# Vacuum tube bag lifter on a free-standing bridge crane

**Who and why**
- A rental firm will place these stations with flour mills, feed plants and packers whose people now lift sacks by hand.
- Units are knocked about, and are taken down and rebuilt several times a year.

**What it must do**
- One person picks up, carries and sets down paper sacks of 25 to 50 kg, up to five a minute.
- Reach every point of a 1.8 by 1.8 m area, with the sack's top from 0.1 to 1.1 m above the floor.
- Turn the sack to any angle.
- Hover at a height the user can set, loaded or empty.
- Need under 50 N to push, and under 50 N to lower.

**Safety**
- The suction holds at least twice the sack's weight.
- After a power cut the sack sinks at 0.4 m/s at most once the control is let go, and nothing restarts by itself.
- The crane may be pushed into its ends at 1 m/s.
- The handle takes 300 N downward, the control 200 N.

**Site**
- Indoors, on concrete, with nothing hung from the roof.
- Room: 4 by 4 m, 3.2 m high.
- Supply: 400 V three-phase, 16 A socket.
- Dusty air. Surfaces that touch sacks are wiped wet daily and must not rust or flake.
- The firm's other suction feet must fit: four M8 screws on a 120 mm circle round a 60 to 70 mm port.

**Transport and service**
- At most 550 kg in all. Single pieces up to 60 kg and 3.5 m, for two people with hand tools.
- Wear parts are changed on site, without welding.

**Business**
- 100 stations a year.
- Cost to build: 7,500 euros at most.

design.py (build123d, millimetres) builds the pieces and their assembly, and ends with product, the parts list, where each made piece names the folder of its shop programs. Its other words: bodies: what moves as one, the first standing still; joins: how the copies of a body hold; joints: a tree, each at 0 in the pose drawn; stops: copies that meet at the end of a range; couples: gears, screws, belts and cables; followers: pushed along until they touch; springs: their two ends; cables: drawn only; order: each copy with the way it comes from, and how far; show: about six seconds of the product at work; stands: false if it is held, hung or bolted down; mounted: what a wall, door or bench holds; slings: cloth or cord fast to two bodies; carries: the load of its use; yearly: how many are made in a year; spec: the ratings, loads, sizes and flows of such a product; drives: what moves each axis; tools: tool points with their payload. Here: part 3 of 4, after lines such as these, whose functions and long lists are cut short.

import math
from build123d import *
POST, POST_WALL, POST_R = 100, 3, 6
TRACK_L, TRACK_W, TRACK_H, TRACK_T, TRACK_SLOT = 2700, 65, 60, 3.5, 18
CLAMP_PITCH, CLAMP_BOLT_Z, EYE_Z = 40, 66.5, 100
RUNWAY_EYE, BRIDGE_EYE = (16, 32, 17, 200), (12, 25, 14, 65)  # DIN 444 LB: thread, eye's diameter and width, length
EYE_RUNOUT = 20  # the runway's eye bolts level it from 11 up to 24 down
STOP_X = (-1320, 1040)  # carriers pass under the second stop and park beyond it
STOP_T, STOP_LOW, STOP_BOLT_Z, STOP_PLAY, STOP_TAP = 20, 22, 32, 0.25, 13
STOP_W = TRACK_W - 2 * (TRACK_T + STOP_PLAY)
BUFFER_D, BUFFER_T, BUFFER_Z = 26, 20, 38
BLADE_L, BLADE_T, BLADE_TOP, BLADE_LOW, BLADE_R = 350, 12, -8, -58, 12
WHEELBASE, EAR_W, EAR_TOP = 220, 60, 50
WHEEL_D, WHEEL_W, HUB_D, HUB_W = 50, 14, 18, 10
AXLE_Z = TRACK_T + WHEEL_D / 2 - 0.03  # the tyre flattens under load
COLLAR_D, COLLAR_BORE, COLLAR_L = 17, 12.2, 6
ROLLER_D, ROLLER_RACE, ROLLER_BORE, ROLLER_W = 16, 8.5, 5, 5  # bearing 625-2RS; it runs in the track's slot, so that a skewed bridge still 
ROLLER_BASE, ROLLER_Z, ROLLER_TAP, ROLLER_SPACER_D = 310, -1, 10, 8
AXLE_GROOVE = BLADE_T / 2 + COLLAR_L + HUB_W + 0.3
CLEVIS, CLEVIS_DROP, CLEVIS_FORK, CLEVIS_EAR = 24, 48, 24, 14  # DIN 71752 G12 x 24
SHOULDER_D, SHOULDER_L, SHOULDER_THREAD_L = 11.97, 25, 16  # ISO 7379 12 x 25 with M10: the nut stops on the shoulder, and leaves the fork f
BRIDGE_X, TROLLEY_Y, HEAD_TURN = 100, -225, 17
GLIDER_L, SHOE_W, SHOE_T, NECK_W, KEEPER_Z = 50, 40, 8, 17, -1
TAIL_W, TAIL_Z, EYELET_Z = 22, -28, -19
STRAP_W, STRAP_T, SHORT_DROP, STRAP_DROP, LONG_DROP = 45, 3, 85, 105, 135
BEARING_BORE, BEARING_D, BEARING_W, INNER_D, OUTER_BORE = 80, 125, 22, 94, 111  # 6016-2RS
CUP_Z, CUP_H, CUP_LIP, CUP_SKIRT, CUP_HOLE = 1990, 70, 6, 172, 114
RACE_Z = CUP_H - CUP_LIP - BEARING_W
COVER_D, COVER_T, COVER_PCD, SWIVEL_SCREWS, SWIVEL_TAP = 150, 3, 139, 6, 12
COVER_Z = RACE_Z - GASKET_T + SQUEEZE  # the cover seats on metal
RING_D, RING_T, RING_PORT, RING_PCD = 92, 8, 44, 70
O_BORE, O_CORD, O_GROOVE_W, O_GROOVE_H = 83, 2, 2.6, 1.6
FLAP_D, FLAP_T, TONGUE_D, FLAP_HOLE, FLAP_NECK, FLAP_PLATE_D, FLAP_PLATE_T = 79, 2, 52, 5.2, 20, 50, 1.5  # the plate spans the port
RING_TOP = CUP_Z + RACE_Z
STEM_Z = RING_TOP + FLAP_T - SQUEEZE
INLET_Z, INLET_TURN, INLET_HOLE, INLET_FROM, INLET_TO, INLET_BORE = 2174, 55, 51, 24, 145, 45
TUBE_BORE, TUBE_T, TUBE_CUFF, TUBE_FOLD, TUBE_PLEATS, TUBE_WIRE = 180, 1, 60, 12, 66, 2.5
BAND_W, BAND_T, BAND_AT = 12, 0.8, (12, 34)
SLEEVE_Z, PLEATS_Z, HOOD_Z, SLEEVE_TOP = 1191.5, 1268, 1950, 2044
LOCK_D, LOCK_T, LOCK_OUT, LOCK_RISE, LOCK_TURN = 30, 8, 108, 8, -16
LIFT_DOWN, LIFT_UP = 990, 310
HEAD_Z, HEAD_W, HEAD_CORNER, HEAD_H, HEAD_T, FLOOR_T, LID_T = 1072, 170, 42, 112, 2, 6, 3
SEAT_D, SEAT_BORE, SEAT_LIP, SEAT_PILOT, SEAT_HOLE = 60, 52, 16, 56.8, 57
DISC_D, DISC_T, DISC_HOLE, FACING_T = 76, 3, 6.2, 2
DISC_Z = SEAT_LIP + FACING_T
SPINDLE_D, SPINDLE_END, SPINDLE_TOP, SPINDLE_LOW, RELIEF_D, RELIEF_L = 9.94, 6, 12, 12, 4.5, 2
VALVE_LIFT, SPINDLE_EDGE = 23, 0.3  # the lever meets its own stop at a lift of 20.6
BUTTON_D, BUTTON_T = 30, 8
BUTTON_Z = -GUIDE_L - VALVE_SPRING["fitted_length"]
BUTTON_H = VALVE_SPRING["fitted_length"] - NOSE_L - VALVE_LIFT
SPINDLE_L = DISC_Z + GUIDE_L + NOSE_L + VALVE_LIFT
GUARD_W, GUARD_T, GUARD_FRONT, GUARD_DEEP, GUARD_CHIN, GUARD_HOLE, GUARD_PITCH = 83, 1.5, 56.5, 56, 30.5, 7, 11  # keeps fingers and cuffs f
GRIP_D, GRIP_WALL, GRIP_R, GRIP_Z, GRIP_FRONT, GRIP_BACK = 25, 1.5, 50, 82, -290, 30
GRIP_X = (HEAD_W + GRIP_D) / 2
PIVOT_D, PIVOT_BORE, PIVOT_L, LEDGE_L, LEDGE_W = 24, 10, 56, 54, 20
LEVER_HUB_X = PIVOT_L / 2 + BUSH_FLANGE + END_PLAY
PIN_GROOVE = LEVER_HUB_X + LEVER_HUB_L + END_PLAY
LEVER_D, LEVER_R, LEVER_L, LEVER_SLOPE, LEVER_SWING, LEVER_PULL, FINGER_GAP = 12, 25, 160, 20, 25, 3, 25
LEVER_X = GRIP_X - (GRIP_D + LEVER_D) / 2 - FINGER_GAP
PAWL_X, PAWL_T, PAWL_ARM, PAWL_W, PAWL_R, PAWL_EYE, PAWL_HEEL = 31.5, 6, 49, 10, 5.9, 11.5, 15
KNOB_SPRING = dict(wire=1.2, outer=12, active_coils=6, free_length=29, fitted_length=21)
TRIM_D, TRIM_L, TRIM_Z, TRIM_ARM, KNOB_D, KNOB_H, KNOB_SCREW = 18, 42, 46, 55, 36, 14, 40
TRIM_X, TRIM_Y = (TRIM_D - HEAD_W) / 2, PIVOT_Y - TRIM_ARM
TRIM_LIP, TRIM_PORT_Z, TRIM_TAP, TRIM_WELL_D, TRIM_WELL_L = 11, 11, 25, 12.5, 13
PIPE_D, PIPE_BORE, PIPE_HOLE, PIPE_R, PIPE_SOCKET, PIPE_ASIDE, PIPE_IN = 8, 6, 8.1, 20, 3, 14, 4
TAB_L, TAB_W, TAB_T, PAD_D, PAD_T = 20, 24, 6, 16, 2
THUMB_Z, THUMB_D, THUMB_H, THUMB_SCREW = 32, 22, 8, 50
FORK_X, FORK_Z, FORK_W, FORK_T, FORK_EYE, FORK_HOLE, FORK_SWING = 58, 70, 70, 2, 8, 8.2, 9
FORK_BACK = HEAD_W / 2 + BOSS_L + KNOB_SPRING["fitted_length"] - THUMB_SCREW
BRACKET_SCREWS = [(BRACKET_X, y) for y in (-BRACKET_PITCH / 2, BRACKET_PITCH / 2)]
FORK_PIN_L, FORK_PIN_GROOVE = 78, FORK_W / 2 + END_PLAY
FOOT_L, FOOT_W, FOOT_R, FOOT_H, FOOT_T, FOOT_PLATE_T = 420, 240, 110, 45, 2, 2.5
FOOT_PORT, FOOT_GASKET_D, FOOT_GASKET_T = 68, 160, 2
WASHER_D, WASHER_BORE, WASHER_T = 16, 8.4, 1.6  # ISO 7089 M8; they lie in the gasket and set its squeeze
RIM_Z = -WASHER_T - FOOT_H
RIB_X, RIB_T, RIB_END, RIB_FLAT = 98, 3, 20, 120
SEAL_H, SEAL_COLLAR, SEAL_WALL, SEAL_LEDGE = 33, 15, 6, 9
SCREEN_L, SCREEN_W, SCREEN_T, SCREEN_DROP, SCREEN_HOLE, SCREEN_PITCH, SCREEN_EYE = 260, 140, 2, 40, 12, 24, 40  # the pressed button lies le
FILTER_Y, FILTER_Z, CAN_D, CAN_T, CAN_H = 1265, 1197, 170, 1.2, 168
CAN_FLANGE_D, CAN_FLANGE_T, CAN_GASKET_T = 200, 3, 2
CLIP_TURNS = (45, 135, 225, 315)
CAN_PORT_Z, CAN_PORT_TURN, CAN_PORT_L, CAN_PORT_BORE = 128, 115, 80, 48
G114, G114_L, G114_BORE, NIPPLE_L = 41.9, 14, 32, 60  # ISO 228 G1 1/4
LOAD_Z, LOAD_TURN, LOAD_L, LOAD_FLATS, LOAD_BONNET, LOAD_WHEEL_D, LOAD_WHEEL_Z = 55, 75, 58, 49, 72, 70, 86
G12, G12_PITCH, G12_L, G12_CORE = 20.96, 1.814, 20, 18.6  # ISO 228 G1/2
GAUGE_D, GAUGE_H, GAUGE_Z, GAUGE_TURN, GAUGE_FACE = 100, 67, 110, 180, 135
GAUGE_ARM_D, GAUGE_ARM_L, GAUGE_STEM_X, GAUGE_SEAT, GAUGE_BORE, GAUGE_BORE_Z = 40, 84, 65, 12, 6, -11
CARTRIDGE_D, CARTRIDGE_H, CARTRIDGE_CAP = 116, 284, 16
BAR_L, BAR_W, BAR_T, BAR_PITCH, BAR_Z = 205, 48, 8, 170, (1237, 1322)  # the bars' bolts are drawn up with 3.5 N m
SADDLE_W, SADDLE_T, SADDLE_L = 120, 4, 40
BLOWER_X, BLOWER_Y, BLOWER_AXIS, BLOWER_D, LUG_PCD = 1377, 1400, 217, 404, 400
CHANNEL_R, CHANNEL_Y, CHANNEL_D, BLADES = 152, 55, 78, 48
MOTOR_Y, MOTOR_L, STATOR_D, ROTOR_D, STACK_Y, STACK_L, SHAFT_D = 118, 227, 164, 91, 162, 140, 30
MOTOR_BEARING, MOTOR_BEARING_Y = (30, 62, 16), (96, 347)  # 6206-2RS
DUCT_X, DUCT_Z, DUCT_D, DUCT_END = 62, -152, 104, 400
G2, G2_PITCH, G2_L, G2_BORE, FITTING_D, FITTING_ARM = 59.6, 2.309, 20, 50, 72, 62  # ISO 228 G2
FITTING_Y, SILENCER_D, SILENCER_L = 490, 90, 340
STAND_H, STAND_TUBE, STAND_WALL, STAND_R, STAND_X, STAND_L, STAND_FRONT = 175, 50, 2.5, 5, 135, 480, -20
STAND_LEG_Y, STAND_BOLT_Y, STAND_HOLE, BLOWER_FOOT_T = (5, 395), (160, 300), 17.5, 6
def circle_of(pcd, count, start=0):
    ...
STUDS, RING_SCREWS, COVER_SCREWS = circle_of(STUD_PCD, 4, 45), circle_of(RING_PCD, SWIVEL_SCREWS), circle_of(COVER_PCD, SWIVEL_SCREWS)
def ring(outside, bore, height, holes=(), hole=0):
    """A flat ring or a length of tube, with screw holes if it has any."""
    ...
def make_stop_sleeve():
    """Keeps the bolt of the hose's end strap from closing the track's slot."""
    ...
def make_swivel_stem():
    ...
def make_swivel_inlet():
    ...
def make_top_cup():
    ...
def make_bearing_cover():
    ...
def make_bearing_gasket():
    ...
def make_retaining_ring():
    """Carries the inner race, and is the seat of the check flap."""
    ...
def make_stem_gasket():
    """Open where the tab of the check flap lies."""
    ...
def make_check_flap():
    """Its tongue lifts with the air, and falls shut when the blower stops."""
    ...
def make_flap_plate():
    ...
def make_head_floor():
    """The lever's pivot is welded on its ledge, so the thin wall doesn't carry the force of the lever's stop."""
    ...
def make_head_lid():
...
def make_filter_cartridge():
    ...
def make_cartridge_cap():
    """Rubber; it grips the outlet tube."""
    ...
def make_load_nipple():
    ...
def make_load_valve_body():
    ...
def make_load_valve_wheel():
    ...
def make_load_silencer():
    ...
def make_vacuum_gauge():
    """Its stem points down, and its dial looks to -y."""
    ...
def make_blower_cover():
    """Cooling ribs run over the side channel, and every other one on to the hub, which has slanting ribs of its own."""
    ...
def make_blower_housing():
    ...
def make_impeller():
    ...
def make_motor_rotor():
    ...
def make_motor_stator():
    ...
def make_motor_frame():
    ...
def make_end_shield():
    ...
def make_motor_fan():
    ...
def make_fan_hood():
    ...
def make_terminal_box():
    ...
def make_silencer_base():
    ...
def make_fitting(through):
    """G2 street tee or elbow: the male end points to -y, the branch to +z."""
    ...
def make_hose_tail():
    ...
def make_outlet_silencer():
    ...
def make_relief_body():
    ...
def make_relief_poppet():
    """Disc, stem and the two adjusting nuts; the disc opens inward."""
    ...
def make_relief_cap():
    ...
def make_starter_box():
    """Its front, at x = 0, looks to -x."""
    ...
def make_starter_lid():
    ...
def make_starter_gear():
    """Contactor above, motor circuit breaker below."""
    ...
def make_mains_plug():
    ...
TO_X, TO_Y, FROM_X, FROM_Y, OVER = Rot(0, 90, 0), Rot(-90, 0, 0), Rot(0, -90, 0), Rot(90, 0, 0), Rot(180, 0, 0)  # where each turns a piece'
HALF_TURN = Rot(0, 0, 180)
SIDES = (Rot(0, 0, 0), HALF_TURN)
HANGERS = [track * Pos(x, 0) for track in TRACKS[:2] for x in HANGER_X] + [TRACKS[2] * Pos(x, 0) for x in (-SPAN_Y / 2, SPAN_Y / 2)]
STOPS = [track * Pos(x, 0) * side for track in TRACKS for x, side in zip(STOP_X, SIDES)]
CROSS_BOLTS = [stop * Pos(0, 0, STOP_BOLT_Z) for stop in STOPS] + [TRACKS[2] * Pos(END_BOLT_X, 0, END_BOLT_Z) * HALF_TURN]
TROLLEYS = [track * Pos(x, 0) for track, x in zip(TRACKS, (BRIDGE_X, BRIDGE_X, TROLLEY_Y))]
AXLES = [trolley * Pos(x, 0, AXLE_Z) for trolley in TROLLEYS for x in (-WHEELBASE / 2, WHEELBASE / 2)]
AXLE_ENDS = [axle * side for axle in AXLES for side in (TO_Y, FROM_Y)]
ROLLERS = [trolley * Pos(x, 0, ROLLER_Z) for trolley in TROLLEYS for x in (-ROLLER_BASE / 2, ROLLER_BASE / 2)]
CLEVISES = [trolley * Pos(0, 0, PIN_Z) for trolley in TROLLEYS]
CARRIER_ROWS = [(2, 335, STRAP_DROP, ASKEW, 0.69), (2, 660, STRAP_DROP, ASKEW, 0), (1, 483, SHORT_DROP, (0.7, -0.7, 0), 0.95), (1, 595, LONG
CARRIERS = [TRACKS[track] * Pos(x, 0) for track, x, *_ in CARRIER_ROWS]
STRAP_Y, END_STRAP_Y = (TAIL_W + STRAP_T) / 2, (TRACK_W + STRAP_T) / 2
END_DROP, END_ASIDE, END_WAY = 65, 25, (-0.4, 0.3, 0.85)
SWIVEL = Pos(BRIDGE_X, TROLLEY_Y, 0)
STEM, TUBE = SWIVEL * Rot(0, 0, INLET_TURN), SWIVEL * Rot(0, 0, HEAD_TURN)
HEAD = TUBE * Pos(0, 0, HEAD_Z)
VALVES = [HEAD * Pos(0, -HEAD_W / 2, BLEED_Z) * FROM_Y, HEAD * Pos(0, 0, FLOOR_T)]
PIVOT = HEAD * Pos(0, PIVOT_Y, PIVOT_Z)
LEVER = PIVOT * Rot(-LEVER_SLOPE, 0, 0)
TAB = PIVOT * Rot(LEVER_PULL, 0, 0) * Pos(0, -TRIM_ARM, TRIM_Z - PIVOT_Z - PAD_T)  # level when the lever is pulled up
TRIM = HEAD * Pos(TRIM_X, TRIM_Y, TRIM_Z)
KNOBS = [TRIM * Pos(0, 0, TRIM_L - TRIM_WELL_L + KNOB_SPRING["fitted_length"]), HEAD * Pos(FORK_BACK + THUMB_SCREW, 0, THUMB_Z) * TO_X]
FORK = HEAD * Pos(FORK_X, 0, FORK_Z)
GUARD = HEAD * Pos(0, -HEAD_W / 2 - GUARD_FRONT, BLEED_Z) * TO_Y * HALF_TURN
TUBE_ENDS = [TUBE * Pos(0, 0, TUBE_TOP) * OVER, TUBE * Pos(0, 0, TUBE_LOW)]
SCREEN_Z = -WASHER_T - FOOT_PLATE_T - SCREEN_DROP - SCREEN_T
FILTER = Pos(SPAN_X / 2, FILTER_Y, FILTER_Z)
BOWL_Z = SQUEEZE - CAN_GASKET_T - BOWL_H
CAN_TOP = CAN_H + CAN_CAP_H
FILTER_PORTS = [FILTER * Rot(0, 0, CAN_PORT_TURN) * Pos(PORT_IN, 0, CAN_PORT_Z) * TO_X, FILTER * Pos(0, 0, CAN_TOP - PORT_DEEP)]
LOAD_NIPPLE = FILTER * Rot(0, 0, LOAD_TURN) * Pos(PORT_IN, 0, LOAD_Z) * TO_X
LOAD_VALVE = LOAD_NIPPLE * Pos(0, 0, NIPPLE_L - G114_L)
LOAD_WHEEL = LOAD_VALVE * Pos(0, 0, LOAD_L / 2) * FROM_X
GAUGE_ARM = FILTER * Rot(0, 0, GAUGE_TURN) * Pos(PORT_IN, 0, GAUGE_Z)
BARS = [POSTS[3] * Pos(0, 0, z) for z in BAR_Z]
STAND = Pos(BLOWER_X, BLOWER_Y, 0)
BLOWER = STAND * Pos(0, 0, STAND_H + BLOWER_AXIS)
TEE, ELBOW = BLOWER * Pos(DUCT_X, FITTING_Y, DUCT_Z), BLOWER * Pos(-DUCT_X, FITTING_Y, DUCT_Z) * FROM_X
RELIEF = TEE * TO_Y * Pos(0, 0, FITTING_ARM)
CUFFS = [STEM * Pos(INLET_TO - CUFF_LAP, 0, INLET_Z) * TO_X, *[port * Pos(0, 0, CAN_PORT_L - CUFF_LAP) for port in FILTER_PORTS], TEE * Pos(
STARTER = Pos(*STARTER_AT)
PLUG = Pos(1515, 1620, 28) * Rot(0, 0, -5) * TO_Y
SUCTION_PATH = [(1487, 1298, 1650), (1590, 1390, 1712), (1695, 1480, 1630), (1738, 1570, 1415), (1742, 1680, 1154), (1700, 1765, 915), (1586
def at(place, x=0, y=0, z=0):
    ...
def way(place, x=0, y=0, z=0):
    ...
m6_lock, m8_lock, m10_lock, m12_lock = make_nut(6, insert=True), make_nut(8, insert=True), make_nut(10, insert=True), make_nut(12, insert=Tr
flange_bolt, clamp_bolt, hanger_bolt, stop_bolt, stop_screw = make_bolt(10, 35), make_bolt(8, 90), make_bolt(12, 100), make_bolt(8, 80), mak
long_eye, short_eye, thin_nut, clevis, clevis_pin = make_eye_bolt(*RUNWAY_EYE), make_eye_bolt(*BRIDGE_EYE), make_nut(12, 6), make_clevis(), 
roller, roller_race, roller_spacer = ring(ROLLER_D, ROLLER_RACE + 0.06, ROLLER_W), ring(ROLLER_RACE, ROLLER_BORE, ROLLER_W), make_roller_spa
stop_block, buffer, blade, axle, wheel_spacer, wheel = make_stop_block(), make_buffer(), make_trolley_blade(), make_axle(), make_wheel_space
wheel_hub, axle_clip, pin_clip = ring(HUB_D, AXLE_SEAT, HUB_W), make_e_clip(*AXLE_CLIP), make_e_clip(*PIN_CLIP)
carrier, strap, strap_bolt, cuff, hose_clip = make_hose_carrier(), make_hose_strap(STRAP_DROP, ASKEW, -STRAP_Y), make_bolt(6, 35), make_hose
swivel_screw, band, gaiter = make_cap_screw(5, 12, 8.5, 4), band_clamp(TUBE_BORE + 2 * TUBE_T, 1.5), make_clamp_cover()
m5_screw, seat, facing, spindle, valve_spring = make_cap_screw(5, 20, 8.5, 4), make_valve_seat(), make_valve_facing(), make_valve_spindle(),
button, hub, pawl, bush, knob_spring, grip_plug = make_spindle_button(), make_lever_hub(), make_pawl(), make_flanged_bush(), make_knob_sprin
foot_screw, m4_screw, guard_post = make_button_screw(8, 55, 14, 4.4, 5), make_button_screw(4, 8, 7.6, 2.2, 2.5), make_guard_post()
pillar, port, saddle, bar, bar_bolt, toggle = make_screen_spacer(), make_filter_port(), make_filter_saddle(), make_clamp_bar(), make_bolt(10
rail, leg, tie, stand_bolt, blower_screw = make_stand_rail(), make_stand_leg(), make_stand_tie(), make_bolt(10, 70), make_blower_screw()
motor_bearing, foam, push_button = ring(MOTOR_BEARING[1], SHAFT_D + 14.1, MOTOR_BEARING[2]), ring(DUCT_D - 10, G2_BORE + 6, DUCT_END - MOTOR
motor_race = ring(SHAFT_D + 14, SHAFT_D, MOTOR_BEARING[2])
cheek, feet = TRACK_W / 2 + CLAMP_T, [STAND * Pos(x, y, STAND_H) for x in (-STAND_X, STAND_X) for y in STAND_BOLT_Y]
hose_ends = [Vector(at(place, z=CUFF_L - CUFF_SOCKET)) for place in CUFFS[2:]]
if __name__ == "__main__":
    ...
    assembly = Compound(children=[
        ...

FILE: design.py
        *[hanger * Pos(0, 0, EYE_Z) * short_eye for hanger in HANGERS[6:]],  # Bridge eye bolt
        *[place * Pos(0, 0, -CLEVIS_DROP) * OVER * thin_nut for place in CLEVISES[:2]],  # Clevis lock nut
        *[place * clevis for place in CLEVISES[:2]],  # Clevis
        *[place * Pos(0, -CLEVIS / 2) * FROM_Y * clevis_pin for place in CLEVISES],  # Clevis bolt
        *[place * Pos(0, SHOULDER_L - CLEVIS / 2) * TO_Y * m10_lock for place in CLEVISES],  # Clevis nut
        *[stop * Pos(-STOP_T / 2, 0) * Rot(0, 0, 90) * FROM_Y * stop_block for stop in STOPS],  # Stop block
        *[stop * Pos(STOP_T / 2, 0, BUFFER_Z) * TO_X * buffer for stop in STOPS],  # Buffer
        *[stop * Pos(0, 0, TRACK_H) * stop_screw for stop in STOPS],  # Stop screw, thread lock
        CROSS_BOLTS[6] * Pos(0, -STOP_W / 2) * TO_Y * make_stop_sleeve(),  # Stop sleeve-1
        *[place * Pos(0, -TRACK_W / 2) * FROM_Y * stop_bolt for place in CROSS_BOLTS],  # Stop bolt
        *[place * Pos(0, TRACK_W / 2 + STRAP_T * (k == 6)) * TO_Y * m8_lock for k, place in enumerate(CROSS_BOLTS)],  # Stop nut
        *[trolley * Pos(0, BLADE_T / 2) * FROM_Y * blade for trolley in TROLLEYS],  # Trolley blade
        *[place * Pos(0, 0, BLADE_TOP - ROLLER_Z) * roller_spacer for place in ROLLERS],  # Roller spacer
        *[place * roller_race for place in ROLLERS],  # Guide roller inner ring
        *[place * roller for place in ROLLERS],  # Guide roller
        *[place * Pos(0, 0, ROLLER_W) * m5_screw for place in ROLLERS],  # Roller screw, thread lock
        *[place * TO_Y * axle for place in AXLES],  # Axle
        *[end * Pos(0, 0, BLADE_T / 2) * wheel_spacer for end in AXLE_ENDS],  # Wheel spacer
        *[end * Pos(0, 0, BLADE_T / 2 + COLLAR_L) * wheel_hub for end in AXLE_ENDS],  # Wheel inner ring
        *[end * Pos(0, 0, BLADE_T / 2 + COLLAR_L + HUB_W / 2) * wheel for end in AXLE_ENDS],  # Wheel
        *[end * Pos(0, 0, AXLE_GROOVE + 0.05) * axle_clip for end in AXLE_ENDS],  # Axle clip
        *[place * carrier for place in CARRIERS],  # Hose carrier
        *[place * Pos(0, STRAP_Y, EYELET_Z) * strap for place in CARRIERS[:2]],  # Hose strap
        CARRIERS[2] * Pos(0, STRAP_Y, EYELET_Z) * make_hose_strap(*CARRIER_ROWS[2][2:4], -STRAP_Y),  # Short hose strap-1
        CARRIERS[3] * Pos(0, STRAP_Y, EYELET_Z) * make_hose_strap(*CARRIER_ROWS[3][2:4], -STRAP_Y),  # Long hose strap-1
        CROSS_BOLTS[6] * Pos(0, END_STRAP_Y) * make_hose_strap(END_DROP, END_WAY, END_ASIDE, eyelet=8),  # End hose strap-1
        *[place * Pos(0, TAIL_W / 2 + STRAP_T, EYELET_Z) * TO_Y * strap_bolt for place in CARRIERS],  # Strap bolt
        *[place * Pos(0, -TAIL_W / 2, EYELET_Z) * FROM_Y * m6_lock for place in CARRIERS],  # Strap nut
        *[place * cuff for place in CUFFS],  # Hose cuff
        *[place * Pos(0, 0, BAND_W) * Rot(0, 0, 90) * hose_clip for place in CUFFS],  # Hose clip
        STEM * Pos(0, 0, STEM_Z) * make_swivel_stem(),  # Swivel stem-1
        STEM * Pos(INLET_FROM, 0, INLET_Z) * TO_X * make_swivel_inlet(),  # Swivel inlet-1
        STEM * Pos(0, 0, RING_TOP) * make_check_flap(),  # Check flap-1
        STEM * Pos(0, 0, RING_TOP) * make_stem_gasket(),  # Stem gasket-1
        STEM * Pos(0, 0, RING_TOP + FLAP_T) * make_flap_plate(),  # Flap plate-1
        STEM * Pos(0, 0, RING_TOP - RING_T) * make_retaining_ring(),  # Retaining ring-1
        STEM * Pos(0, 0, RING_TOP - O_GROOVE_H / 2) * make_o_ring(),  # Race seal-1
        *[STEM * Pos(x, y, RING_TOP - RING_T) * OVER * m5_screw for x, y in RING_SCREWS],  # Ring screw, thread lock
        STEM * Pos(0, 0, RING_TOP) * make_bearing_inner_ring(),  # Swivel bearing inner ring-1
        TUBE * Pos(0, 0, RING_TOP) * make_bearing_outer_ring(),  # Swivel bearing outer ring-1
        TUBE * Pos(0, 0, CUP_Z) * make_top_cup(),  # Top cup-1
        TUBE * Pos(0, 0, CUP_Z + COVER_Z) * make_bearing_gasket(),  # Bearing gasket-1
        TUBE * Pos(0, 0, CUP_Z + COVER_Z - COVER_T) * make_bearing_cover(),  # Bearing cover-1
        *[TUBE * Pos(x, y, CUP_Z + COVER_Z - COVER_T) * OVER * swivel_screw for x, y in COVER_SCREWS],  # Cover screw, thread lock
        TUBE * Pos(0, 0, HOOD_Z) * make_swivel_hood(),  # Swivel hood-1
        TUBE_ENDS[1] * make_lift_tube(),  # Lift tube-1
        TUBE_ENDS[1] * make_lift_tube_end(),  # Lift tube end-1
        *[end * Pos(0, 0, z) * band for end in TUBE_ENDS for z in BAND_AT],  # Tube clamp
        *[end * Pos(0, 0, 1) * gaiter for end in TUBE_ENDS],  # Clamp cover
        TUBE * Pos(0, 0, SLEEVE_Z) * make_tube_sleeve(),  # Tube sleeve-1
        TUBE * Pos(0, 0, SLEEVE_Z) * make_tube_sleeve_end(),  # Tube sleeve end-1
        TUBE * Pos(0, 0, SLEEVE_TOP + 1.5) * make_cord(),  # Top cord-1
        TUBE * Pos(0, 0, SLEEVE_Z - 1.5) * Rot(0, 0, LOCK_TURN) * make_cord(lock=True),  # Draw cord-1
        HEAD * make_head_floor(),  # Head floor-1
        HEAD * Pos(0, 0, FLOOR_T) * make_head_front_wall(),  # Head front wall-1
        HEAD * Pos(0, 0, FLOOR_T) * HALF_TURN * make_head_back_wall(),  # Head back wall-1
        HEAD * Pos(0, 0, HEAD_H) * make_head_lid(),  # Head lid-1
        TUBE_ENDS[1] * make_head_collar(),  # Head collar-1
        *[valve * seat for valve in VALVES],  # Valve seat
        *[valve * Pos(0, 0, SEAT_LIP) * facing for valve in VALVES],  # Valve facing
        VALVES[0] * Pos(0, 0, DISC_Z) * make_bleed_disc(),  # Bleed disc-1
        VALVES[1] * Pos(0, 0, DISC_Z) * make_valve_disc(),  # Valve disc-1
        *[valve * Pos(0, 0, DISC_Z) * spindle for valve in VALVES],  # Valve spindle
        *[valve * Pos(0, 0, DISC_Z + DISC_T) * m6_lock for valve in VALVES],  # Disc nut
        *[valve * Pos(0, 0, BUTTON_Z) * valve_spring for valve in VALVES],  # Valve spring
        *[valve * Pos(0, 0, BUTTON_Z) * button for valve in VALVES],  # Spindle button
        HEAD * Pos(0, 0, GRIP_Z) * make_grip(),  # Grip-1
        *[HEAD * Pos(x, GRIP_BACK, GRIP_Z) * TO_Y * grip_plug for x in (-GRIP_X, GRIP_X)],  # Grip plug
        PIVOT * Pos(-PIVOT_L / 2, 0) * TO_X * make_pivot_boss(),  # Pivot boss-1
        *[PIVOT * side * Pos(PIVOT_L / 2, 0) * TO_X * bush for side in SIDES],  # Pivot bush
        PIVOT * TO_X * make_pivot_pin(),  # Pivot pin-1
        *[PIVOT * side * Pos(PIN_GROOVE + 0.05, 0) * TO_X * pin_clip for side in SIDES],  # Pivot clip
        *[PIVOT * side * Pos(LEVER_HUB_X, 0) * TO_X * hub for side in SIDES],  # Lever hub
        LEVER * make_lever(),  # Lever-1
        TAB * Pos(-LEVER_X - LEVER_D / 2, 0, -TAB_T) * make_lever_tab(),  # Lever tab-1
        TAB * Pos(TRIM_X, 0) * make_lever_pad(),  # Lever pad-1
        *[PIVOT * Pos(x, 0) * Rot(0, 0, 90) * FROM_Y * pawl for x in (PAWL_X, -PAWL_X - PAWL_T)],  # Pawl
        *[GUARD * Pos(x, y, GUARD_FRONT) * OVER * guard_post for x, y in GUARD_SCREWS],  # Guard post
        GUARD * make_bleed_guard(),  # Bleed guard-1
        *[GUARD * Pos(x, y) * OVER * m4_screw for x, y in GUARD_SCREWS],  # Guard screw
        TRIM * make_trim_valve_body(),  # Trim valve body-1
        TRIM * Pos(0, TRIM_D / 2 - PIPE_SOCKET, TRIM_PORT_Z) * make_trim_pipe(),  # Trim pipe-1
        HEAD * Pos(HEAD_W / 2, 0, THUMB_Z) * TO_X * make_screw_boss(),  # Screw boss-1
        *[place * Pos(0, 0, -KNOB_SPRING["fitted_length"]) * knob_spring for place in KNOBS],  # Knob spring
        KNOBS[0] * make_height_knob(),  # Loaded height knob-1
        KNOBS[1] * make_thumb_screw(),  # Empty height screw-1
        HEAD * Pos(0, 0, FLOOR_T) * make_fork_bracket(),  # Fork bracket-1
        *[HEAD * Pos(x, y, FLOOR_T + FORK_T) * m4_screw for x, y in BRACKET_SCREWS],  # Bracket screw, thread lock
        HEAD * Pos(FORK_BACK, 0) * FROM_X * make_lifting_fork(),  # Lifting fork-1
        FORK * TO_Y * make_fork_pin(),  # Fork pin-1
        *[FORK * side * Pos(0, FORK_PIN_GROOVE + 0.05) * TO_Y * pin_clip for side in SIDES],  # Fork clip
        HEAD * Pos(0, 0, -(WASHER_T + FOOT_GASKET_T) / 2) * make_foot_gasket(),  # Foot gasket-1
        *[HEAD * Pos(x, y, -WASHER_T) * ring(WASHER_D, WASHER_BORE, WASHER_T) for x, y in STUDS],  # Gasket washer
        HEAD * Pos(0, 0, -WASHER_T - FOOT_PLATE_T) * make_foot_plate(),  # Foot plate-1
        *[HEAD * side * Pos(RIB_X - RIB_T / 2, 0, -WASHER_T - FOOT_PLATE_T) * Rot(0, 0, 90) * FROM_Y * make_foot_rib() for side in SIDES],  # Foot rib
        HEAD * Pos(0, 0, RIM_Z) * make_foot_rim(),  # Foot rim-1
        HEAD * Pos(0, 0, RIM_Z) * make_outer_seal(),  # Outer seal-1
        HEAD * Pos(0, 0, RIM_Z - SEAL_LEDGE) * make_inner_seal(),  # Inner seal-1
        *[HEAD * Pos(x, y, SCREEN_Z + SCREEN_T) * pillar for x, y in STUDS],  # Screen spacer
        HEAD * Pos(0, 0, SCREEN_Z) * make_sack_screen(),  # Sack screen-1
        *[HEAD * Pos(x, y, SCREEN_Z) * OVER * foot_screw for x, y in STUDS],  # Foot screw, thread lock
        HEAD * make_sack(),  # Sack-1
        FILTER * make_filter_flange(),  # Filter flange-1
        FILTER * Pos(0, 0, CAN_FLANGE_T) * Rot(0, 0, CAN_PORT_TURN) * make_filter_shell(),  # Filter shell-1
        FILTER * Pos(0, 0, CAN_TOP) * OVER * make_filter_cap(),  # Filter cap-1
        *[place * port for place in FILTER_PORTS],  # Filter port
        LOAD_NIPPLE * make_load_nipple(),  # Load valve nipple-1
        LOAD_VALVE * make_load_valve_body(),  # Load valve body-1
        LOAD_WHEEL * make_load_valve_wheel(),  # Load valve wheel-1
        LOAD_VALVE * Pos(0, 0, LOAD_L) * make_load_silencer(),  # Load valve silencer-1
        GAUGE_ARM * make_gauge_arm(),  # Gauge arm-1
        GAUGE_ARM * Pos(GAUGE_STEM_X, 0, GAUGE_SEAT) * Rot(0, 0, GAUGE_FACE) * make_vacuum_gauge(),  # Vacuum gauge-1
        FILTER * Pos(0, 0, BOWL_Z + CAN_T) * make_filter_cartridge(),  # Filter cartridge-1
        FILTER * Pos(0, 0, BOWL_Z + CAN_T + CARTRIDGE_H) * make_cartridge_cap(),  # Cartridge cap-1
        FILTER * Pos(0, 0, -CAN_GASKET_T) * make_filter_gasket(),  # Filter gasket-1
        FILTER * Pos(0, 0, BOWL_Z) * make_filter_bowl(),  # Filter bowl-1
        *[FILTER * Rot(0, 0, turn) * Pos(CAN_FLANGE_D / 2, 0) * toggle for turn in CLIP_TURNS],  # Toggle clip
        *[place * Pos(0, POST / 2 + BAR_T, -SADDLE_T / 2) * saddle for place in BARS],  # Filter saddle
        *[place * Pos(0, POST / 2 + BAR_T) * FROM_Y * make_filter_bar() for place in BARS],  # Filter bar
        *[place * Pos(0, -POST / 2) * FROM_Y * bar for place in BARS],  # Clamp bar
        *[place * Pos(x, -POST / 2 - BAR_T) * FROM_Y * bar_bolt for place in BARS for x in (-BAR_PITCH / 2, BAR_PITCH / 2)],  # Bar bolt
        *[place * Pos(x, POST / 2 + BAR_T) * TO_Y * m10_lock for place in BARS for x in (-BAR_PITCH / 2, BAR_PITCH / 2)],  # Bar nut
        make_suction_hose(*hose_ends, SUCTION_PATH),  # Suction hose-1
        *[STAND * Pos(x, STAND_FRONT, STAND_H - STAND_TUBE / 2) * TO_Y * rail for x in (-STAND_X, STAND_X)],  # Stand rail
        *[STAND * Pos(x, y) * leg for x in (-STAND_X, STAND_X) for y in STAND_LEG_Y],  # Stand leg
        *[STAND * Pos(STAND_TUBE / 2 - STAND_X, y, STAND_H - STAND_TUBE / 2) * TO_X * tie for y in STAND_LEG_Y],  # Stand tie
        *[foot * Pos(0, 0, -STAND_TUBE) * make_stand_sleeve() for foot in feet],  # Stand sleeve
        *[foot * Pos(0, 0, BLOWER_FOOT_T) * stand_bolt for foot in feet],  # Blower bolt
        *[foot * Pos(0, 0, -STAND_TUBE) * OVER * m10_lock for foot in feet],  # Blower nut
        BLOWER * make_blower_housing(),  # Blower housing-1
        BLOWER * make_blower_cover(),  # Blower cover-1
        *[BLOWER * Pos(x, CHANNEL_Y - 22, z) * FROM_Y * blower_screw for x, z in circle_of(LUG_PCD, 3, 60)],  # Blower cover screw
        BLOWER * make_impeller(),  # Impeller-1
        BLOWER * make_motor_rotor(),  # Motor rotor-1
        BLOWER * make_motor_stator(),  # Motor stator-1
        BLOWER * make_motor_frame(),  # Motor frame-1
        *[BLOWER * Pos(0, y) * TO_Y * motor_bearing for y in MOTOR_BEARING_Y],  # Motor bearing outer ring
        *[BLOWER * Pos(0, y) * TO_Y * motor_race for y in MOTOR_BEARING_Y],  # Motor bearing inner ring
        BLOWER * make_end_shield(),  # End shield-1
        BLOWER * make_motor_fan(),  # Motor fan-1
        BLOWER * make_fan_hood(),  # Fan hood-1

        BLOWER * make_terminal_box(),  # Terminal box-1
        BLOWER * make_silencer_base(),  # Silencer base-1
        *[BLOWER * Pos(x, MOTOR_Y + 10, DUCT_Z) * TO_Y * foam for x in (-DUCT_X, DUCT_X)],  # Silencer foam
        TEE * make_fitting(True),  # Inlet tee-1
        TEE * Pos(0, 0, FITTING_ARM) * make_hose_tail(),  # Hose tail-1
        RELIEF * make_relief_body(),  # Relief valve body-1
        RELIEF * make_relief_poppet(),  # Relief valve poppet-1
        RELIEF * Pos(0, 0, 28) * ring(20, 16, 30),  # Relief valve spring-1
        RELIEF * make_relief_cap(),  # Relief valve cap-1
        ELBOW * make_fitting(False),  # Outlet elbow-1
        ELBOW * Pos(0, 0, FITTING_ARM) * make_outlet_silencer(),  # Outlet silencer-1
        STARTER * make_starter_box(),  # Starter box-1
        STARTER * make_starter_lid(),  # Starter lid-1
        STARTER * make_starter_gear(),  # Contactor and motor breaker-1
        STARTER * Pos(0, 0, 38) * FROM_X * push_button,  # Start button-1
        STARTER * Pos(0, 0, -32) * FROM_X * push_button,  # Stop button-1
        PLUG * make_mains_plug(),  # Mains plug-1
    ])


# ---- The product

STEEL, STAINLESS, ALUMINIUM = "mild steel S235", "stainless steel 304", "aluminium 6061-T6"
YELLOW, RED, ORANGE, BLACK, ZINC, BRIGHT, GREY = "#e6bd0e paint", "#dc1e46 paint", "#e8820c paint", "black paint", "zinc steel", "stainless steel", "#bdbeb8 paint"
HOSE, GREEN = "#858b90 rubber", "#17804e fabric"
LIFT_UNIT = "vacuum lift tube 180 x 1900, bellows cylinder of neoprene cloth on a steel helix"
SLEEVE_UNIT = "protective sleeve 2 m long for 180 mm lift tube"
FILTER_UNIT = "pleated paper filter cartridge 116 x 300, 5 micron"
BLOWER_UNIT = "side channel blower, 380 mbar, 5.3 m3/min, with three-phase motor 400 V 9.5 A 4.8 kW 2900 rpm"
RELIEF_UNIT = "vacuum relief valve G2, set to 380 mbar"
STARTER_UNIT = "direct-on-line motor starter 400 V 12 A IP55, with motor circuit breaker 6.3 to 10 A, contactor, start and stop button"
WHEEL_UNIT = "track wheel 50 x 14, polyamide tyre on ball bearing 6201-2RS"
LOAD_UNIT = "brass gate valve G1 1/4 with hand wheel"
BEARING_UNIT = "ball bearing 6016-2RS, 80 x 125 x 22"


def made(name, material, finish, folder=None, **more):
    return {name: {"folder": folder or name.lower().replace(" ", "_"), "material": material, "finish": finish, **more}}


def bought(name, what, material, finish, grams, **more):
    return {name: {"bought": what, "material": material, "finish": finish, "grams": grams, **more}}


def standard(what, *names, **more):
    return {name: {"bought": what, **more} for name in names}


def thread(male, d, pitch, start, end):
    return {"male": male, "d": d, "pitch": pitch, "from": list(start), "to": list(end)}


def g2(male, start, end):
    return thread(male, G2, G2_PITCH, start, end)


def g114(male, start, end):
    return thread(male, G114, G2_PITCH, (0, 0, start), (0, 0, end))


def c(name, *numbers):
    """Copies by number; two numbers give a run."""
    return [f"{name}-{k}" for k in (range(numbers[0], numbers[1] + 1) if len(numbers) == 2 else numbers or (1,))]


def one(*names):
    return [f"{name}-1" for name in names]


def each(k, count, *names):
    """The k-th set (from 0) of count copies of each piece."""
    return [copy for name in names for copy in c(name, k * count + 1, (k + 1) * count)]


def put(copies, direction=None, travel=60, **more):
    return {"put": copies, **({"from": direction, "travel": travel} if direction else {}), **more}


def group(name, *steps):
    return {"group": name, "steps": list(steps)}


X, Y, Z, DOWN = [1, 0, 0], [0, 1, 0], [0, 0, 1], [0, 0, -1]
MALE_END = [g2(True, (0, DUCT_END - FITTING_Y, 0), (0, DUCT_END - FITTING_Y - G2_L, 0)), g2(False, (0, 0, FITTING_ARM), (0, 0, FITTING_ARM - G2_L - 2))]
NIPPLE = [g2(True, (0, 0, 0), (0, 0, -G2_L))]

PIECES = {
    **made("Sole plate", STEEL, BLACK), **made("Base plate", STEEL, YELLOW), **made("Column", STEEL, YELLOW), **made("Column extension", STEEL, YELLOW),
    **made("Flange", STEEL, YELLOW), **made("Header", STEEL, YELLOW), **made("Corner stub", STEEL, YELLOW), **made("Side beam", STEEL, YELLOW), **made("Header sleeve", STEEL, YELLOW),
    **made("Track", STEEL, RED), **made("Track end", STEEL, RED), **made("Bridge track", STEEL, RED), **made("Track flange", STEEL, RED), **made("Track cap", STEEL, RED),
    **made("Clamp sleeve", STEEL, ZINC), **made("Eye bush", "free-cutting steel 11SMnPb30", ZINC),
    **made("Track clamp", STEEL, ZINC), **made("Clamp spacer", STEEL, ZINC), **made("Stop block", STEEL, ZINC), **made("Stop sleeve", STEEL, ZINC), **made("Buffer", "rubber NR", "black rubber"),
    **made("Trolley blade", STEEL, ZINC), **made("Axle", "steel C45", "blackened steel"), **made("Wheel spacer", "free-cutting steel 11SMnPb30", ZINC),
    **made("Roller spacer", "free-cutting steel 11SMnPb30", ZINC), **made("Hose carrier", "acetal (POM)", "white plastic"),
    **made("Swivel stem", ALUMINIUM, "aluminium"), **made("Swivel inlet", ALUMINIUM, "aluminium"), **made("Top cup", ALUMINIUM, "aluminium"),
    **made("Retaining ring", ALUMINIUM, "aluminium"), **made("Bearing cover", STAINLESS, BRIGHT), **made("Bearing gasket", "rubber NBR", "black rubber"),
    **made("Stem gasket", "rubber NBR", "black rubber"), **made("Check flap", "rubber NBR", "black rubber"), **made("Flap plate", STAINLESS, BRIGHT),
    **made("Head floor", STAINLESS, BRIGHT), **made("Head front wall", STAINLESS, BRIGHT), **made("Head back wall", STAINLESS, BRIGHT), **made("Head lid", STAINLESS, BRIGHT),
    **made("Head collar", STAINLESS, BRIGHT), **made("Valve seat", STAINLESS, BRIGHT), **made("Valve disc", "brass C260", "chrome"), **made("Valve facing", "rubber NBR", "black rubber"),
    **made("Valve spindle", "brass C360", "brass", threads=[thread(True, 6, 1, (0, 0, RELIEF_L), (0, 0, SPINDLE_TOP)), thread(True, 6, 1, (0, 0, -SPINDLE_L - RELIEF_L), (0, 0, -SPINDLE_L - SPINDLE_LOW))]),
    **made("Spindle button", ALUMINIUM, "aluminium", threads=[thread(False, 6, 1, (0, 0, BUTTON_H), (0, 0, -BUTTON_T))]),
    **made("Valve spring", STAINLESS, BRIGHT), **made("Knob spring", STAINLESS, BRIGHT), **made("Grip", STAINLESS, BRIGHT), **made("Lever", STAINLESS, BRIGHT),
    **made("Lever hub", STAINLESS, BRIGHT), **made("Pawl", STAINLESS, BRIGHT), **made("Pivot boss", STAINLESS, BRIGHT), **made("Pivot pin", "stainless steel 303", BRIGHT),
    **made("Lever tab", STAINLESS, BRIGHT), **made("Lever pad", "rubber NBR", "black rubber"), **made("Screw boss", STAINLESS, BRIGHT),
    **made("Bleed disc", "brass C360", "chrome"), **made("Bleed guard", STAINLESS, BRIGHT), **made("Guard post", STAINLESS, BRIGHT),
    **made("Trim valve body", STAINLESS, BRIGHT), **made("Trim pipe", STAINLESS, BRIGHT),
    **made("Lifting fork", STAINLESS, BRIGHT), **made("Fork bracket", STAINLESS, BRIGHT), **made("Fork pin", "brass C360", "brass"),
    **made("Foot plate", STAINLESS, BRIGHT), **made("Foot rim", STAINLESS, BRIGHT), **made("Foot rib", STAINLESS, BRIGHT), **made("Foot gasket", "rubber NBR", "black rubber"),
    **made("Sack screen", STAINLESS, BRIGHT), **made("Screen spacer", STAINLESS, BRIGHT), **made("Outer seal", "rubber CR", "#d9662e rubber"), **made("Inner seal", "rubber NR", "#c9a064 rubber"),
    **made("Filter shell", "steel DC01", BLACK), **made("Filter cap", "steel DC01", BLACK), **made("Filter bowl", "steel DC01", BLACK), **made("Filter flange", STEEL, BLACK),
    **made("Filter gasket", "rubber NBR", "black rubber"), **made("Filter port", STEEL, BLACK), **made("Filter saddle", STEEL, BLACK),
    **made("Filter bar", STEEL, BLACK), **made("Clamp bar", STEEL, ORANGE),
    **made("Gauge arm", STEEL, BLACK, threads=[thread(False, G12, G12_PITCH, (GAUGE_STEM_X, 0, GAUGE_SEAT), (GAUGE_STEM_X, 0, GAUGE_SEAT - G12_L - 2))]),
    **made("Stand rail", STEEL, ORANGE), **made("Stand leg", STEEL, ORANGE), **made("Stand tie", STEEL, ORANGE), **made("Stand sleeve", STEEL, ORANGE),
    **standard("ISO10642 M12x30", "Base screw", finish=YELLOW), **standard("ISO4017 M10x35", "Flange bolt"), **standard("ISO4017 M8x90", "Clamp bolt"), **standard("ISO4017 M12x100", "Hanger bolt"),
    **standard("ISO4017 M8x25", "Track bolt"), **standard("ISO4017 M8x80", "Stop bolt"), **standard("ISO4017 M8x12", "Stop screw, thread lock"), **standard("ISO4017 M6x35", "Strap bolt"),
    **standard("ISO7380 M8x55", "Foot screw, thread lock", finish=BRIGHT), **standard("ISO7380 M4x8", "Guard screw", "Bracket screw, thread lock"), **standard("ISO4017 M10x130", "Bar bolt"), **standard("ISO4017 M10x70", "Blower bolt"),
    **standard("BEARING 625", "Guide roller", "Guide roller inner ring"), **standard("ISO4762 M5x20", "Ring screw, thread lock", "Roller screw, thread lock"), **standard("ISO4762 M5x12", "Cover screw, thread lock"),
    **standard("ISO7040 M6", "Strap nut", "Disc nut"), **standard("ISO7040 M8", "Clamp nut", "Stop nut", "Track nut"), **standard("ISO7040 M10", "Flange nut", "Bar nut", "Blower nut", "Clevis nut"),
    **standard("ISO7040 M12", "Hanger nut"), **standard("ISO7040 M16", "Top nut"), **standard("ISO4032 M16", "Levelling nut"), **standard("ISO4035 M12", "Clevis lock nut"),
    **standard("ISO7089 M8", "Gasket washer"), **standard("DIN6799 9", "Axle clip"), **standard("DIN6799 6", "Pivot clip", "Fork clip"), **standard("ORING 83x2", "Race seal"),
    **bought("Runway eye bolt", "eye bolt DIN 444 LB M16x200, class 8.8, threaded to the eye", "bolt steel 23MnB4", ZINC, 320, threads=[thread(True, 16, 2, (0, 0, EYE_RUNOUT), (0, 0, RUNWAY_EYE[3]))]),
    **bought("Bridge eye bolt", "eye bolt DIN 444 LB M12x65, class 8.8, threaded to the eye", "bolt steel 23MnB4", ZINC, 80, threads=[thread(True, 12, 1.75, (0, 0, EYE_RUNOUT), (0, 0, BRIDGE_EYE[3]))]),
    **bought("Clevis bolt", "shoulder screw ISO 7379 12 x 25, M10, class 12.9", "alloy steel 42CrMo4", "blackened steel", 48,
             threads=[thread(True, 10, 1.5, (0, 0, -SHOULDER_L), (0, 0, -SHOULDER_L - SHOULDER_THREAD_L))]),
    **bought("Clevis", "fork head DIN 71752 G12x24", STEEL, ZINC, 110, threads=[thread(False, 12, 1.75, (0, 0, -CLEVIS_DROP), (0, 0, -CLEVIS_FORK))]),
    **bought("Wheel", WHEEL_UNIT, "PA6", "white plastic", 48), **bought("Wheel inner ring", WHEEL_UNIT, "bearing steel 100Cr6", "steel", 11),
    **bought("Swivel bearing outer ring", BEARING_UNIT, "bearing steel 100Cr6", "steel", 590), **bought("Swivel bearing inner ring", BEARING_UNIT, "bearing steel 100Cr6", "steel", 270),
    **bought("Hose strap", "webbing hose strap 60 mm with eyelet, drop 105", "fabric", "#f0a050 fabric", 27),
    **bought("Short hose strap", "webbing hose strap 60 mm with eyelet, drop 85", "fabric", "#f0a050 fabric", 25), **bought("Long hose strap", "webbing hose strap 60 mm with eyelet, drop 135", "fabric", "#f0a050 fabric", 30),
    **bought("End hose strap", "webbing hose strap 60 mm with 8 mm eyelet", "fabric", "#f0a050 fabric", 25),
    **bought("Hose cuff", "screw-on cuff for 51 mm suction hose", "TPU", HOSE, 85), **bought("Hose clip", "worm-drive hose clip 50-70", STAINLESS, BRIGHT, 28),
    **bought("Suction hose", "wire-reinforced polyurethane suction hose 51 mm x 1.8 m", "TPU", HOSE, 600),
    **bought("Lift tube", LIFT_UNIT, "fabric", "black rubber", 2900), **bought("Lift tube end", LIFT_UNIT, "fabric", "black rubber", 1650),
    **bought("Tube clamp", "low-profile band clip 175-190", STAINLESS, BRIGHT, 45), **bought("Clamp cover", "rubber cover band for 180 mm lift tube", "rubber EPDM", "black rubber", 55),
    **bought("Tube sleeve", SLEEVE_UNIT, "fabric", GREEN, 330), **bought("Tube sleeve end", SLEEVE_UNIT, "fabric", GREEN, 180),
    **bought("Swivel hood", "protective hood for 180 mm lift tube", "fabric", GREEN, 60),
    **bought("Top cord", "polyester cord 3 mm", "fabric", GREEN, 4), **bought("Draw cord", "polyester cord 3 mm with cord lock", "fabric", "black plastic", 10),
    **bought("Pivot bush", "flanged plain bearing 8 x 10 x 10", "acetal (POM)", "dark grey plastic", 1), **bought("Grip plug", "tube plug 25 x 1.5", "rubber EPDM", "black rubber", 4),
    **bought("Loaded height knob", "star knob 36 with zinc-plated screw M8x40", STEEL, "black plastic", 28, threads=[thread(True, 8, 1.25, (0, 0, 0), (0, 0, -KNOB_SCREW))]),
    **bought("Empty height screw", "knurled screw M8x50, nickel-plated brass", "brass C360", "chrome", 45, threads=[thread(True, 8, 1.25, (0, 0, 0), (0, 0, -THUMB_SCREW))]),
    **bought("Load valve nipple", "steel welding nipple G1 1/4 x 60", STEEL, BLACK, 170, threads=[g114(True, NIPPLE_L, NIPPLE_L - G114_L - 4)]),
    **bought("Load valve body", LOAD_UNIT, "brass CW617N", "brass", 520, threads=[g114(False, 0, G114_L + 1), g114(False, LOAD_L, LOAD_L - G114_L - 1)]),
    **bought("Load valve wheel", LOAD_UNIT, STEEL, BLACK, 70), **bought("Load valve silencer", "inlet silencer G1 1/4", "PP", "black plastic", 60, threads=[g114(True, 0, -G114_L)]),
    **bought("Vacuum gauge", "capsule vacuum gauge 100 mm, -400 to 0 mbar, G1/2 from below, with adjustable red marker hand", STAINLESS, BRIGHT, 650,
             threads=[thread(True, G12, G12_PITCH, (0, 0, 0), (0, 0, -G12_L))]),
    **bought("Filter cartridge", FILTER_UNIT, "card", "#e8dcb4 plastic", 290), **bought("Cartridge cap", FILTER_UNIT, "rubber NBR", "black rubber", 150),
    **bought("Toggle clip", "spring toggle clip for filter cans", "spring steel", ZINC, 22),
    **bought("Blower housing", BLOWER_UNIT, "aluminium A380", GREY, 7000), **bought("Blower cover", BLOWER_UNIT, "aluminium A380", GREY, 4500),
    **bought("Blower cover screw", BLOWER_UNIT, "bolt steel 23MnB4", "blackened steel", 20), **bought("Impeller", BLOWER_UNIT, "aluminium A380", "aluminium", 3300),
    **bought("Motor rotor", BLOWER_UNIT, "steel C45", "steel", 8000), **bought("Motor stator", BLOWER_UNIT, "electrical steel M400-50A", "copper", 17000),
    **bought("Motor frame", BLOWER_UNIT, "aluminium A380", GREY, 3300), **bought("End shield", BLOWER_UNIT, "aluminium A380", GREY, 700),
    **bought("Motor bearing outer ring", BLOWER_UNIT, "bearing steel 100Cr6", "steel", 135), **bought("Motor bearing inner ring", BLOWER_UNIT, "bearing steel 100Cr6", "steel", 65),
    **bought("Motor fan", BLOWER_UNIT, "PP", "black plastic", 100), **bought("Fan hood", BLOWER_UNIT, "steel DC01", GREY, 600), **bought("Terminal box", BLOWER_UNIT, "aluminium A380", GREY, 550),
    **bought("Silencer base", BLOWER_UNIT, "aluminium A380", GREY, 4000, threads=[g2(False, (x, DUCT_END, DUCT_Z), (x, DUCT_END - G2_L - 2, DUCT_Z)) for x in (-DUCT_X, DUCT_X)]),
    **bought("Silencer foam", BLOWER_UNIT, "foam", "dark grey rubber", 40),
    **bought("Inlet tee", "malleable iron street tee G2", "cast iron", ZINC, 1200, threads=MALE_END + [g2(False, (0, FITTING_ARM, 0), (0, FITTING_ARM - G2_L - 2, 0))]),
    **bought("Outlet elbow", "malleable iron street elbow G2", "cast iron", ZINC, 900, threads=MALE_END),
    **bought("Hose tail", "hose tail G2 to 51 mm", ALUMINIUM, "aluminium", 180, threads=NIPPLE), **bought("Outlet silencer", "blower outlet silencer G2", "steel DC01", "#cfd2cc paint", 1500, threads=NIPPLE),
    **bought("Relief valve body", RELIEF_UNIT, ALUMINIUM, "aluminium", 190, threads=NIPPLE), **bought("Relief valve poppet", RELIEF_UNIT, STEEL, ZINC, 80),
    **bought("Relief valve spring", RELIEF_UNIT, "spring steel", "steel", 8), **bought("Relief valve cap", RELIEF_UNIT, "ABS", "grey plastic", 55),
    **bought("Starter box", STARTER_UNIT, "PC V0", "#c4c4bc plastic", 330), **bought("Starter lid", STARTER_UNIT, "PC V0", "#c4c4bc plastic", 140),
    **bought("Contactor and motor breaker", STARTER_UNIT, "PA6-GF30 V0", "dark grey plastic", 520),
    **bought("Start button", STARTER_UNIT, "PC V0", "#1e3c28 plastic", 25), **bought("Stop button", STARTER_UNIT, "PC V0", "#6e1e1e plastic", 25),
    **bought("Mains plug", "CEE plug 16 A 400 V, 3P + E", "PA6", "#c0281e plastic", 160),
    **bought("Sack", "paper sack of 50 kg", "card", "#d9a385 paint", 50000, prop=True),
}


def trolley_copies(k):
    return (each(k, 1, "Trolley blade", "Clevis bolt", "Clevis nut") + each(k, 2, "Axle", "Roller spacer", "Guide roller inner ring", "Roller screw, thread lock")
            + each(k, 4, "Wheel spacer", "Wheel inner ring", "Axle clip"))


def hanger_copies(k):
    return each(k, 2, "Track clamp", "Clamp bolt", "Clamp nut", "Clamp sleeve") + each(k, 1, "Hanger bolt", "Hanger nut")


def valve_copies(k):
    return each(k, 1, "Valve facing", "Valve spindle", "Disc nut", "Spindle button") + [DISCS[k]]


DISCS = one("Bleed disc", "Valve disc")
RAILS = c("Track", 1, 2) + one("Bridge track")
FLANGED = {"Track-1": (1, 7), "Track-2": (3, 8), "Track end-1": (2, 9), "Track end-2": (4, 10), "Bridge track-1": (5, 6)}
STRAPS = c("Hose strap", 1, 2) + one("Short hose strap", "Long hose strap")
ROTOR = one("Motor rotor", "Impeller", "Motor fan") + c("Motor bearing inner ring", 1, 2)
BLOWER_CASE = one("Blower housing", "Blower cover", "Motor stator", "Motor frame", "End shield", "Fan hood", "Terminal box", "Silencer base") + c("Blower cover screw", 1, 3) + each(0, 2, "Motor bearing outer ring", "Silencer foam")
RELIEF_PARTS = one("Relief valve body", "Relief valve poppet", "Relief valve spring", "Relief valve cap")
STARTER_PARTS = one("Starter box", "Starter lid", "Contactor and motor breaker", "Start button", "Stop button")

BODIES = {
    "frame": one("Sole plate"),
    "bridge": trolley_copies(0) + trolley_copies(1) + hanger_copies(6) + hanger_copies(7) + each(0, 2, "Bridge eye bolt", "Clevis", "Clevis lock nut") + c("Clamp spacer", 1, 4)
    + each(2, 2, "Stop block", "Buffer", "Stop screw, thread lock", "Stop bolt", "Stop nut", "Track flange", "Track cap") + each(2, 6, "Track bolt", "Track nut")
    + one("Bridge track", "Stop sleeve", "End hose strap") + ["Stop bolt-7", "Stop nut-7"],
    "trolley": trolley_copies(2) + c("Ring screw, thread lock", 1, 6)
    + one("Swivel stem", "Swivel inlet", "Stem gasket", "Retaining ring", "Race seal", "Swivel bearing inner ring", "Swivel hood", "Hose cuff", "Hose clip"),
    "tube": one("Top cup", "Swivel bearing outer ring", "Bearing gasket", "Bearing cover", "Lift tube", "Clamp cover", "Tube sleeve", "Top cord") + c("Cover screw, thread lock", 1, 6) + c("Tube clamp", 1, 2),
    "head": one("Head floor", "Head front wall", "Head back wall", "Head lid", "Head collar", "Lift tube end", "Tube sleeve end", "Draw cord", "Grip", "Pivot boss", "Foot gasket", "Foot plate", "Foot rim", "Outer seal", "Inner seal", "Sack screen")
    + one("Screw boss", "Trim valve body", "Trim pipe", "Bleed guard", "Fork bracket", "Fork pin") + c("Tube clamp", 3, 4) + ["Clamp cover-2"]
    + each(0, 2, "Valve seat", "Valve spring", "Grip plug", "Pivot bush", "Knob spring", "Foot rib", "Guard post", "Guard screw", "Bracket screw, thread lock", "Fork clip")
    + each(0, 4, "Foot screw, thread lock", "Gasket washer", "Screen spacer"),
    "check flap": one("Check flap", "Flap plate"),
    "lever": one("Lever", "Lever tab", "Lever pad", "Pivot pin") + each(0, 2, "Lever hub", "Pawl", "Pivot clip"),
    "bleed valve": valve_copies(0),
    "balance valve": valve_copies(1),
    "loaded height": one("Loaded height knob"),
    "empty height": one("Empty height screw"),
    "fork": one("Lifting fork"),
    "load valve": one("Load valve wheel"),
    "impeller": ROTOR,
    "sack": one("Sack"),
    **{f"carrier {k + 1}": each(k, 1, "Hose carrier", "Strap bolt", "Strap nut") + [STRAPS[k]] for k in range(4)},
    **{f"wheels {k + 1}": each(k, 2, "Wheel") for k in range(6)},
    **{f"roller {k + 1}": each(k, 1, "Guide roller") for k in range(6)},
}

JOINS = [
    # MAG fillet welds on the frame, the stand and the filter's bracket; TIG on the swivel, head, foot and can
    *[[f"Column-{k}", other, "weld"] for k in range(1, 5) for other in (f"Base plate-{k}", f"Flange-{k}")],
    *[[f"Column extension-{k}", f"Flange-{k + n}", "weld"] for k in range(1, 5) for n in (4, 12)],
    *[[f"Corner stub-{k + 1}", other, "weld"] for k in range(4) for other in (f"Header-{k % 2 + 1}", f"Flange-{17 + k}", f"Flange-{21 + k}")],
    *[[f"Flange-{17 + k}", f"Header-{k % 2 + 1}", "weld"] for k in range(4)], *[[f"Flange-{9 + k}", f"Side beam-{k // 2 + 1}", "weld"] for k in range(4)],
    *[[length, f"Track flange-{n}", "weld"] for length, flanges in FLANGED.items() for n in flanges],
    *[[f"Header sleeve-{k + 1}", f"Header-{k // 3 + 1}", "weld"] for k in range(6)],
    *[[f"{name}-{k + 1}", f"Stand rail-{k // 2 + 1}", "weld"] for name in ("Stand leg", "Stand sleeve") for k in range(4)],
    *[[f"Stand tie-{a}", f"Stand rail-{b}", "weld"] for a in (1, 2) for b in (1, 2)],
    *[[f"Filter saddle-{k}", other, "weld"] for k in (1, 2) for other in (f"Filter bar-{k}", "Filter shell-1")],
    *[["Filter shell-1", other, "weld"] for other in one("Filter flange", "Filter cap", "Filter port", "Load valve nipple", "Gauge arm")],
    ["Filter cap-1", "Filter port-2", "weld"], ["Swivel stem-1", "Swivel inlet-1", "weld"],
    *[[wall, other, "weld"] for wall in one("Head front wall", "Head back wall") for other in one("Head floor", "Head lid", "Grip")],
    *[["Head front wall-1", other, "weld"] for other in one("Head back wall", "Valve seat", "Pivot boss", "Screw boss", "Trim pipe") + c("Guard post", 1, 2)], ["Head floor-1", "Pivot boss-1", "weld"],
    ["Head floor-1", "Valve seat-2", "weld"], ["Head lid-1", "Head collar-1", "weld"], ["Foot plate-1", "Foot rim-1", "weld"],
    *[["Trim valve body-1", other, "weld"] for other in one("Grip", "Trim pipe")],
    *[[f"Lever hub-{k}", other, "weld"] for k in (1, 2) for other in ("Lever-1", f"Pawl-{k}")], ["Lever-1", "Lever tab-1", "weld"],
    *[[f"Foot rib-{k}", other, "weld"] for k in (1, 2) for other in one("Foot plate", "Foot rim")],
    *[[f"Buffer-{k}", f"Stop block-{k}", "glue"] for k in range(1, 7)],
    *[[f"Valve facing-{k + 1}", disc, "glue"] for k, disc in enumerate(DISCS)], ["Lever pad-1", "Lever tab-1", "glue"],
    ["Flap plate-1", "Check flap-1", "glue"], ["Outer seal-1", "Foot rim-1", "glue"], ["Inner seal-1", "Outer seal-1", "glue"], ["Filter gasket-1", "Filter flange-1", "glue"],
    ["Cartridge cap-1", "Filter port-2", "press"],
    *[[f"Pivot bush-{k}", "Pivot boss-1", "press"] for k in (1, 2)], *[[f"Grip plug-{k}", "Grip-1", "press"] for k in (1, 2)],
    ["Lift tube-1", "Top cup-1", "press"], ["Lift tube end-1", "Head collar-1", "press"], ["Clamp cover-1", "Lift tube-1", "press"], ["Clamp cover-2", "Lift tube end-1", "press"],
    *[[f"Tube clamp-{k + 1}", ("Lift tube-1", "Lift tube end-1")[k // 2], "clamp"] for k in range(4)],
    *[[f"Hose cuff-{k + 1}", spigot, "press"] for k, spigot in enumerate(("Swivel inlet-1", "Filter port-1", "Filter port-2", "Hose tail-1"))],
    *[[f"Hose clip-{k}", f"Hose cuff-{k}", "clamp"] for k in range(1, 5)], *[["Suction hose-1", f"Hose cuff-{k}", "press"] for k in (3, 4)],
    *[[f"Toggle clip-{k}", "Filter flange-1", "clamp"] for k in range(1, 5)],
    ["Swivel hood-1", "Swivel stem-1", "press"],  # an elastic hem grips the neck
    ["Top cord-1", "Clamp cover-1", "tie"], ["Draw cord-1", "Clamp cover-2", "tie"], ["Tube sleeve-1", "Clamp cover-1", "tie"], ["Tube sleeve end-1", "Clamp cover-2", "tie"],
    ["Lift tube-1", "Lift tube end-1", "glue"], ["Tube sleeve-1", "Tube sleeve end-1", "sew"],
]

REACH = STOP_T / 2 + BUFFER_T + (WHEELBASE + EAR_W) / 2
TRAVEL = [[STOP_X[0] + REACH - start, STOP_X[1] - REACH - start] for start in (BRIDGE_X, TROLLEY_Y)]
RUNS = {1: ("bridge", "frame", X, TRAVEL[0]), 2: ("trolley", "bridge", Y, TRAVEL[1])}  # by track: joint, what the track belongs to, direction, range


def joint(name, kind, on, place, axis, span=None, moves=None, **more):
    return {"name": name, "type": kind, "on": on, "moves": moves or name, "at": place, "axis": axis, **({"range": span} if span else {}), **more}


def carrier_range(k):
    track, place, *_, share = CARRIER_ROWS[k]
    if share:
        return [share * end for end in RUNS[track][3]]
    return [0, CARRIER_ROWS[k - 1][1] + carrier_range(k - 1)[1] + GLIDER_L - place]


JOINTS = [
    joint("bridge", "slide", "frame", at(TROLLEYS[1], z=AXLE_Z), X, TRAVEL[0], lifts_off=True),
    joint("trolley", "slide", "bridge", at(TROLLEYS[2], z=AXLE_Z), Y, TRAVEL[1], lifts_off=True),
    joint("swivel", "hinge", "trolley", at(SWIVEL, z=CUP_Z + RACE_Z + BEARING_W / 2), Z, moves="tube"),
    joint("lift", "slide", "tube", at(SWIVEL, z=TUBE_LOW + TUBE_CUFF), Z, [-LIFT_DOWN, LIFT_UP], moves="head"),
    joint("check flap", "hinge", "trolley", at(STEM, -TONGUE_D / 2, 0, RING_TOP + FLAP_T / 2), way(STEM, y=-1), [0, 45], flexes="Check flap-1", holds_by="load"),
    # At 0 the lever's own weight lays the pawls on the shut bleed disc
    joint("lever", "hinge", "head", at(PIVOT), way(HEAD, 1), [-LEVER_PULL, LEVER_SWING], holds_by="hand"),
    joint("bleed valve", "slide", "head", at(VALVES[0]), way(VALVES[0], z=1), [0, VALVE_LIFT]),
    joint("balance valve", "slide", "head", at(VALVES[1]), Z, [0, VALVE_LIFT], holds_by="load"),
    joint("loaded height", "screw", "head", at(KNOBS[0], z=-28), DOWN, [-1080, 720], pitch=1.25, holds_by=["Knob spring-1", "Loaded height knob-1"]),
    joint("empty height", "screw", "head", at(KNOBS[1], z=-28), way(KNOBS[1], z=-1), [0, 1440], pitch=1.25, after={"balance valve": 10}, holds_by=["Knob spring-2", "Empty height screw-1"]),
    joint("fork", "hinge", "head", at(FORK), way(HEAD, y=1), [0, FORK_SWING]),
    joint("load valve", "hinge", "frame", at(LOAD_WHEEL, z=LOAD_BONNET), Z, holds_by=one("Load valve body", "Load valve wheel")),
    joint("impeller", "hinge", "frame", at(BLOWER, y=STACK_Y), Y),
    # The sack hangs by suction, and stays on the floor when the head is vented
    joint("sack", "slide", "head", at(HEAD, z=RIM_Z - SEAL_H), DOWN, [0, 570], loose=True, holds_by="load"),
    *[joint(f"carrier {k + 1}", "slide", RUNS[track][1], at(CARRIERS[k], z=TRACK_T), RUNS[track][2], carrier_range(k)) for k, (track, *_) in enumerate(CARRIER_ROWS)],
    *[joint(f"wheels {k + 1}", "hinge", ("bridge", "trolley")[k // 4], at(axle), way(axle, y=1)) for k, axle in enumerate(AXLES)],
    *[joint(f"roller {k + 1}", "hinge", ("bridge", "trolley")[k // 4], at(place, z=ROLLER_W / 2), Z) for k, place in enumerate(ROLLERS)],
]


def strap_point(k):
    return [f"carrier {k + 1}", at(CARRIERS[k], z=EYELET_Z - CARRIER_ROWS[k][2]), way(CARRIERS[k], *CARRIER_ROWS[k][3])]


def trolley_steps(k):
    ends = [(4 * k + 1 + n, way(AXLE_ENDS[4 * k + n], z=1)) for n in range(4)]
    return group(f"trolley {k + 1}", put(each(k, 1, "Trolley blade")), put(each(k, 2, "Axle"), ends[0][1]),
                 put(each(k, 2, "Roller spacer"), Z, 20), put(each(k, 2, "Guide roller", "Guide roller inner ring"), Z, 20), put(each(k, 2, "Roller screw, thread lock"), Z, 30),
                 *[step for n, out in ends for step in (put(c("Wheel spacer", n), out, 30), put(c("Wheel", n) + c("Wheel inner ring", n), out, 30),
                                                       put(c("Axle clip", n), path=[way(AXLE_ENDS[n - 1], -4.5), way(AXLE_ENDS[n - 1], z=30)]))])
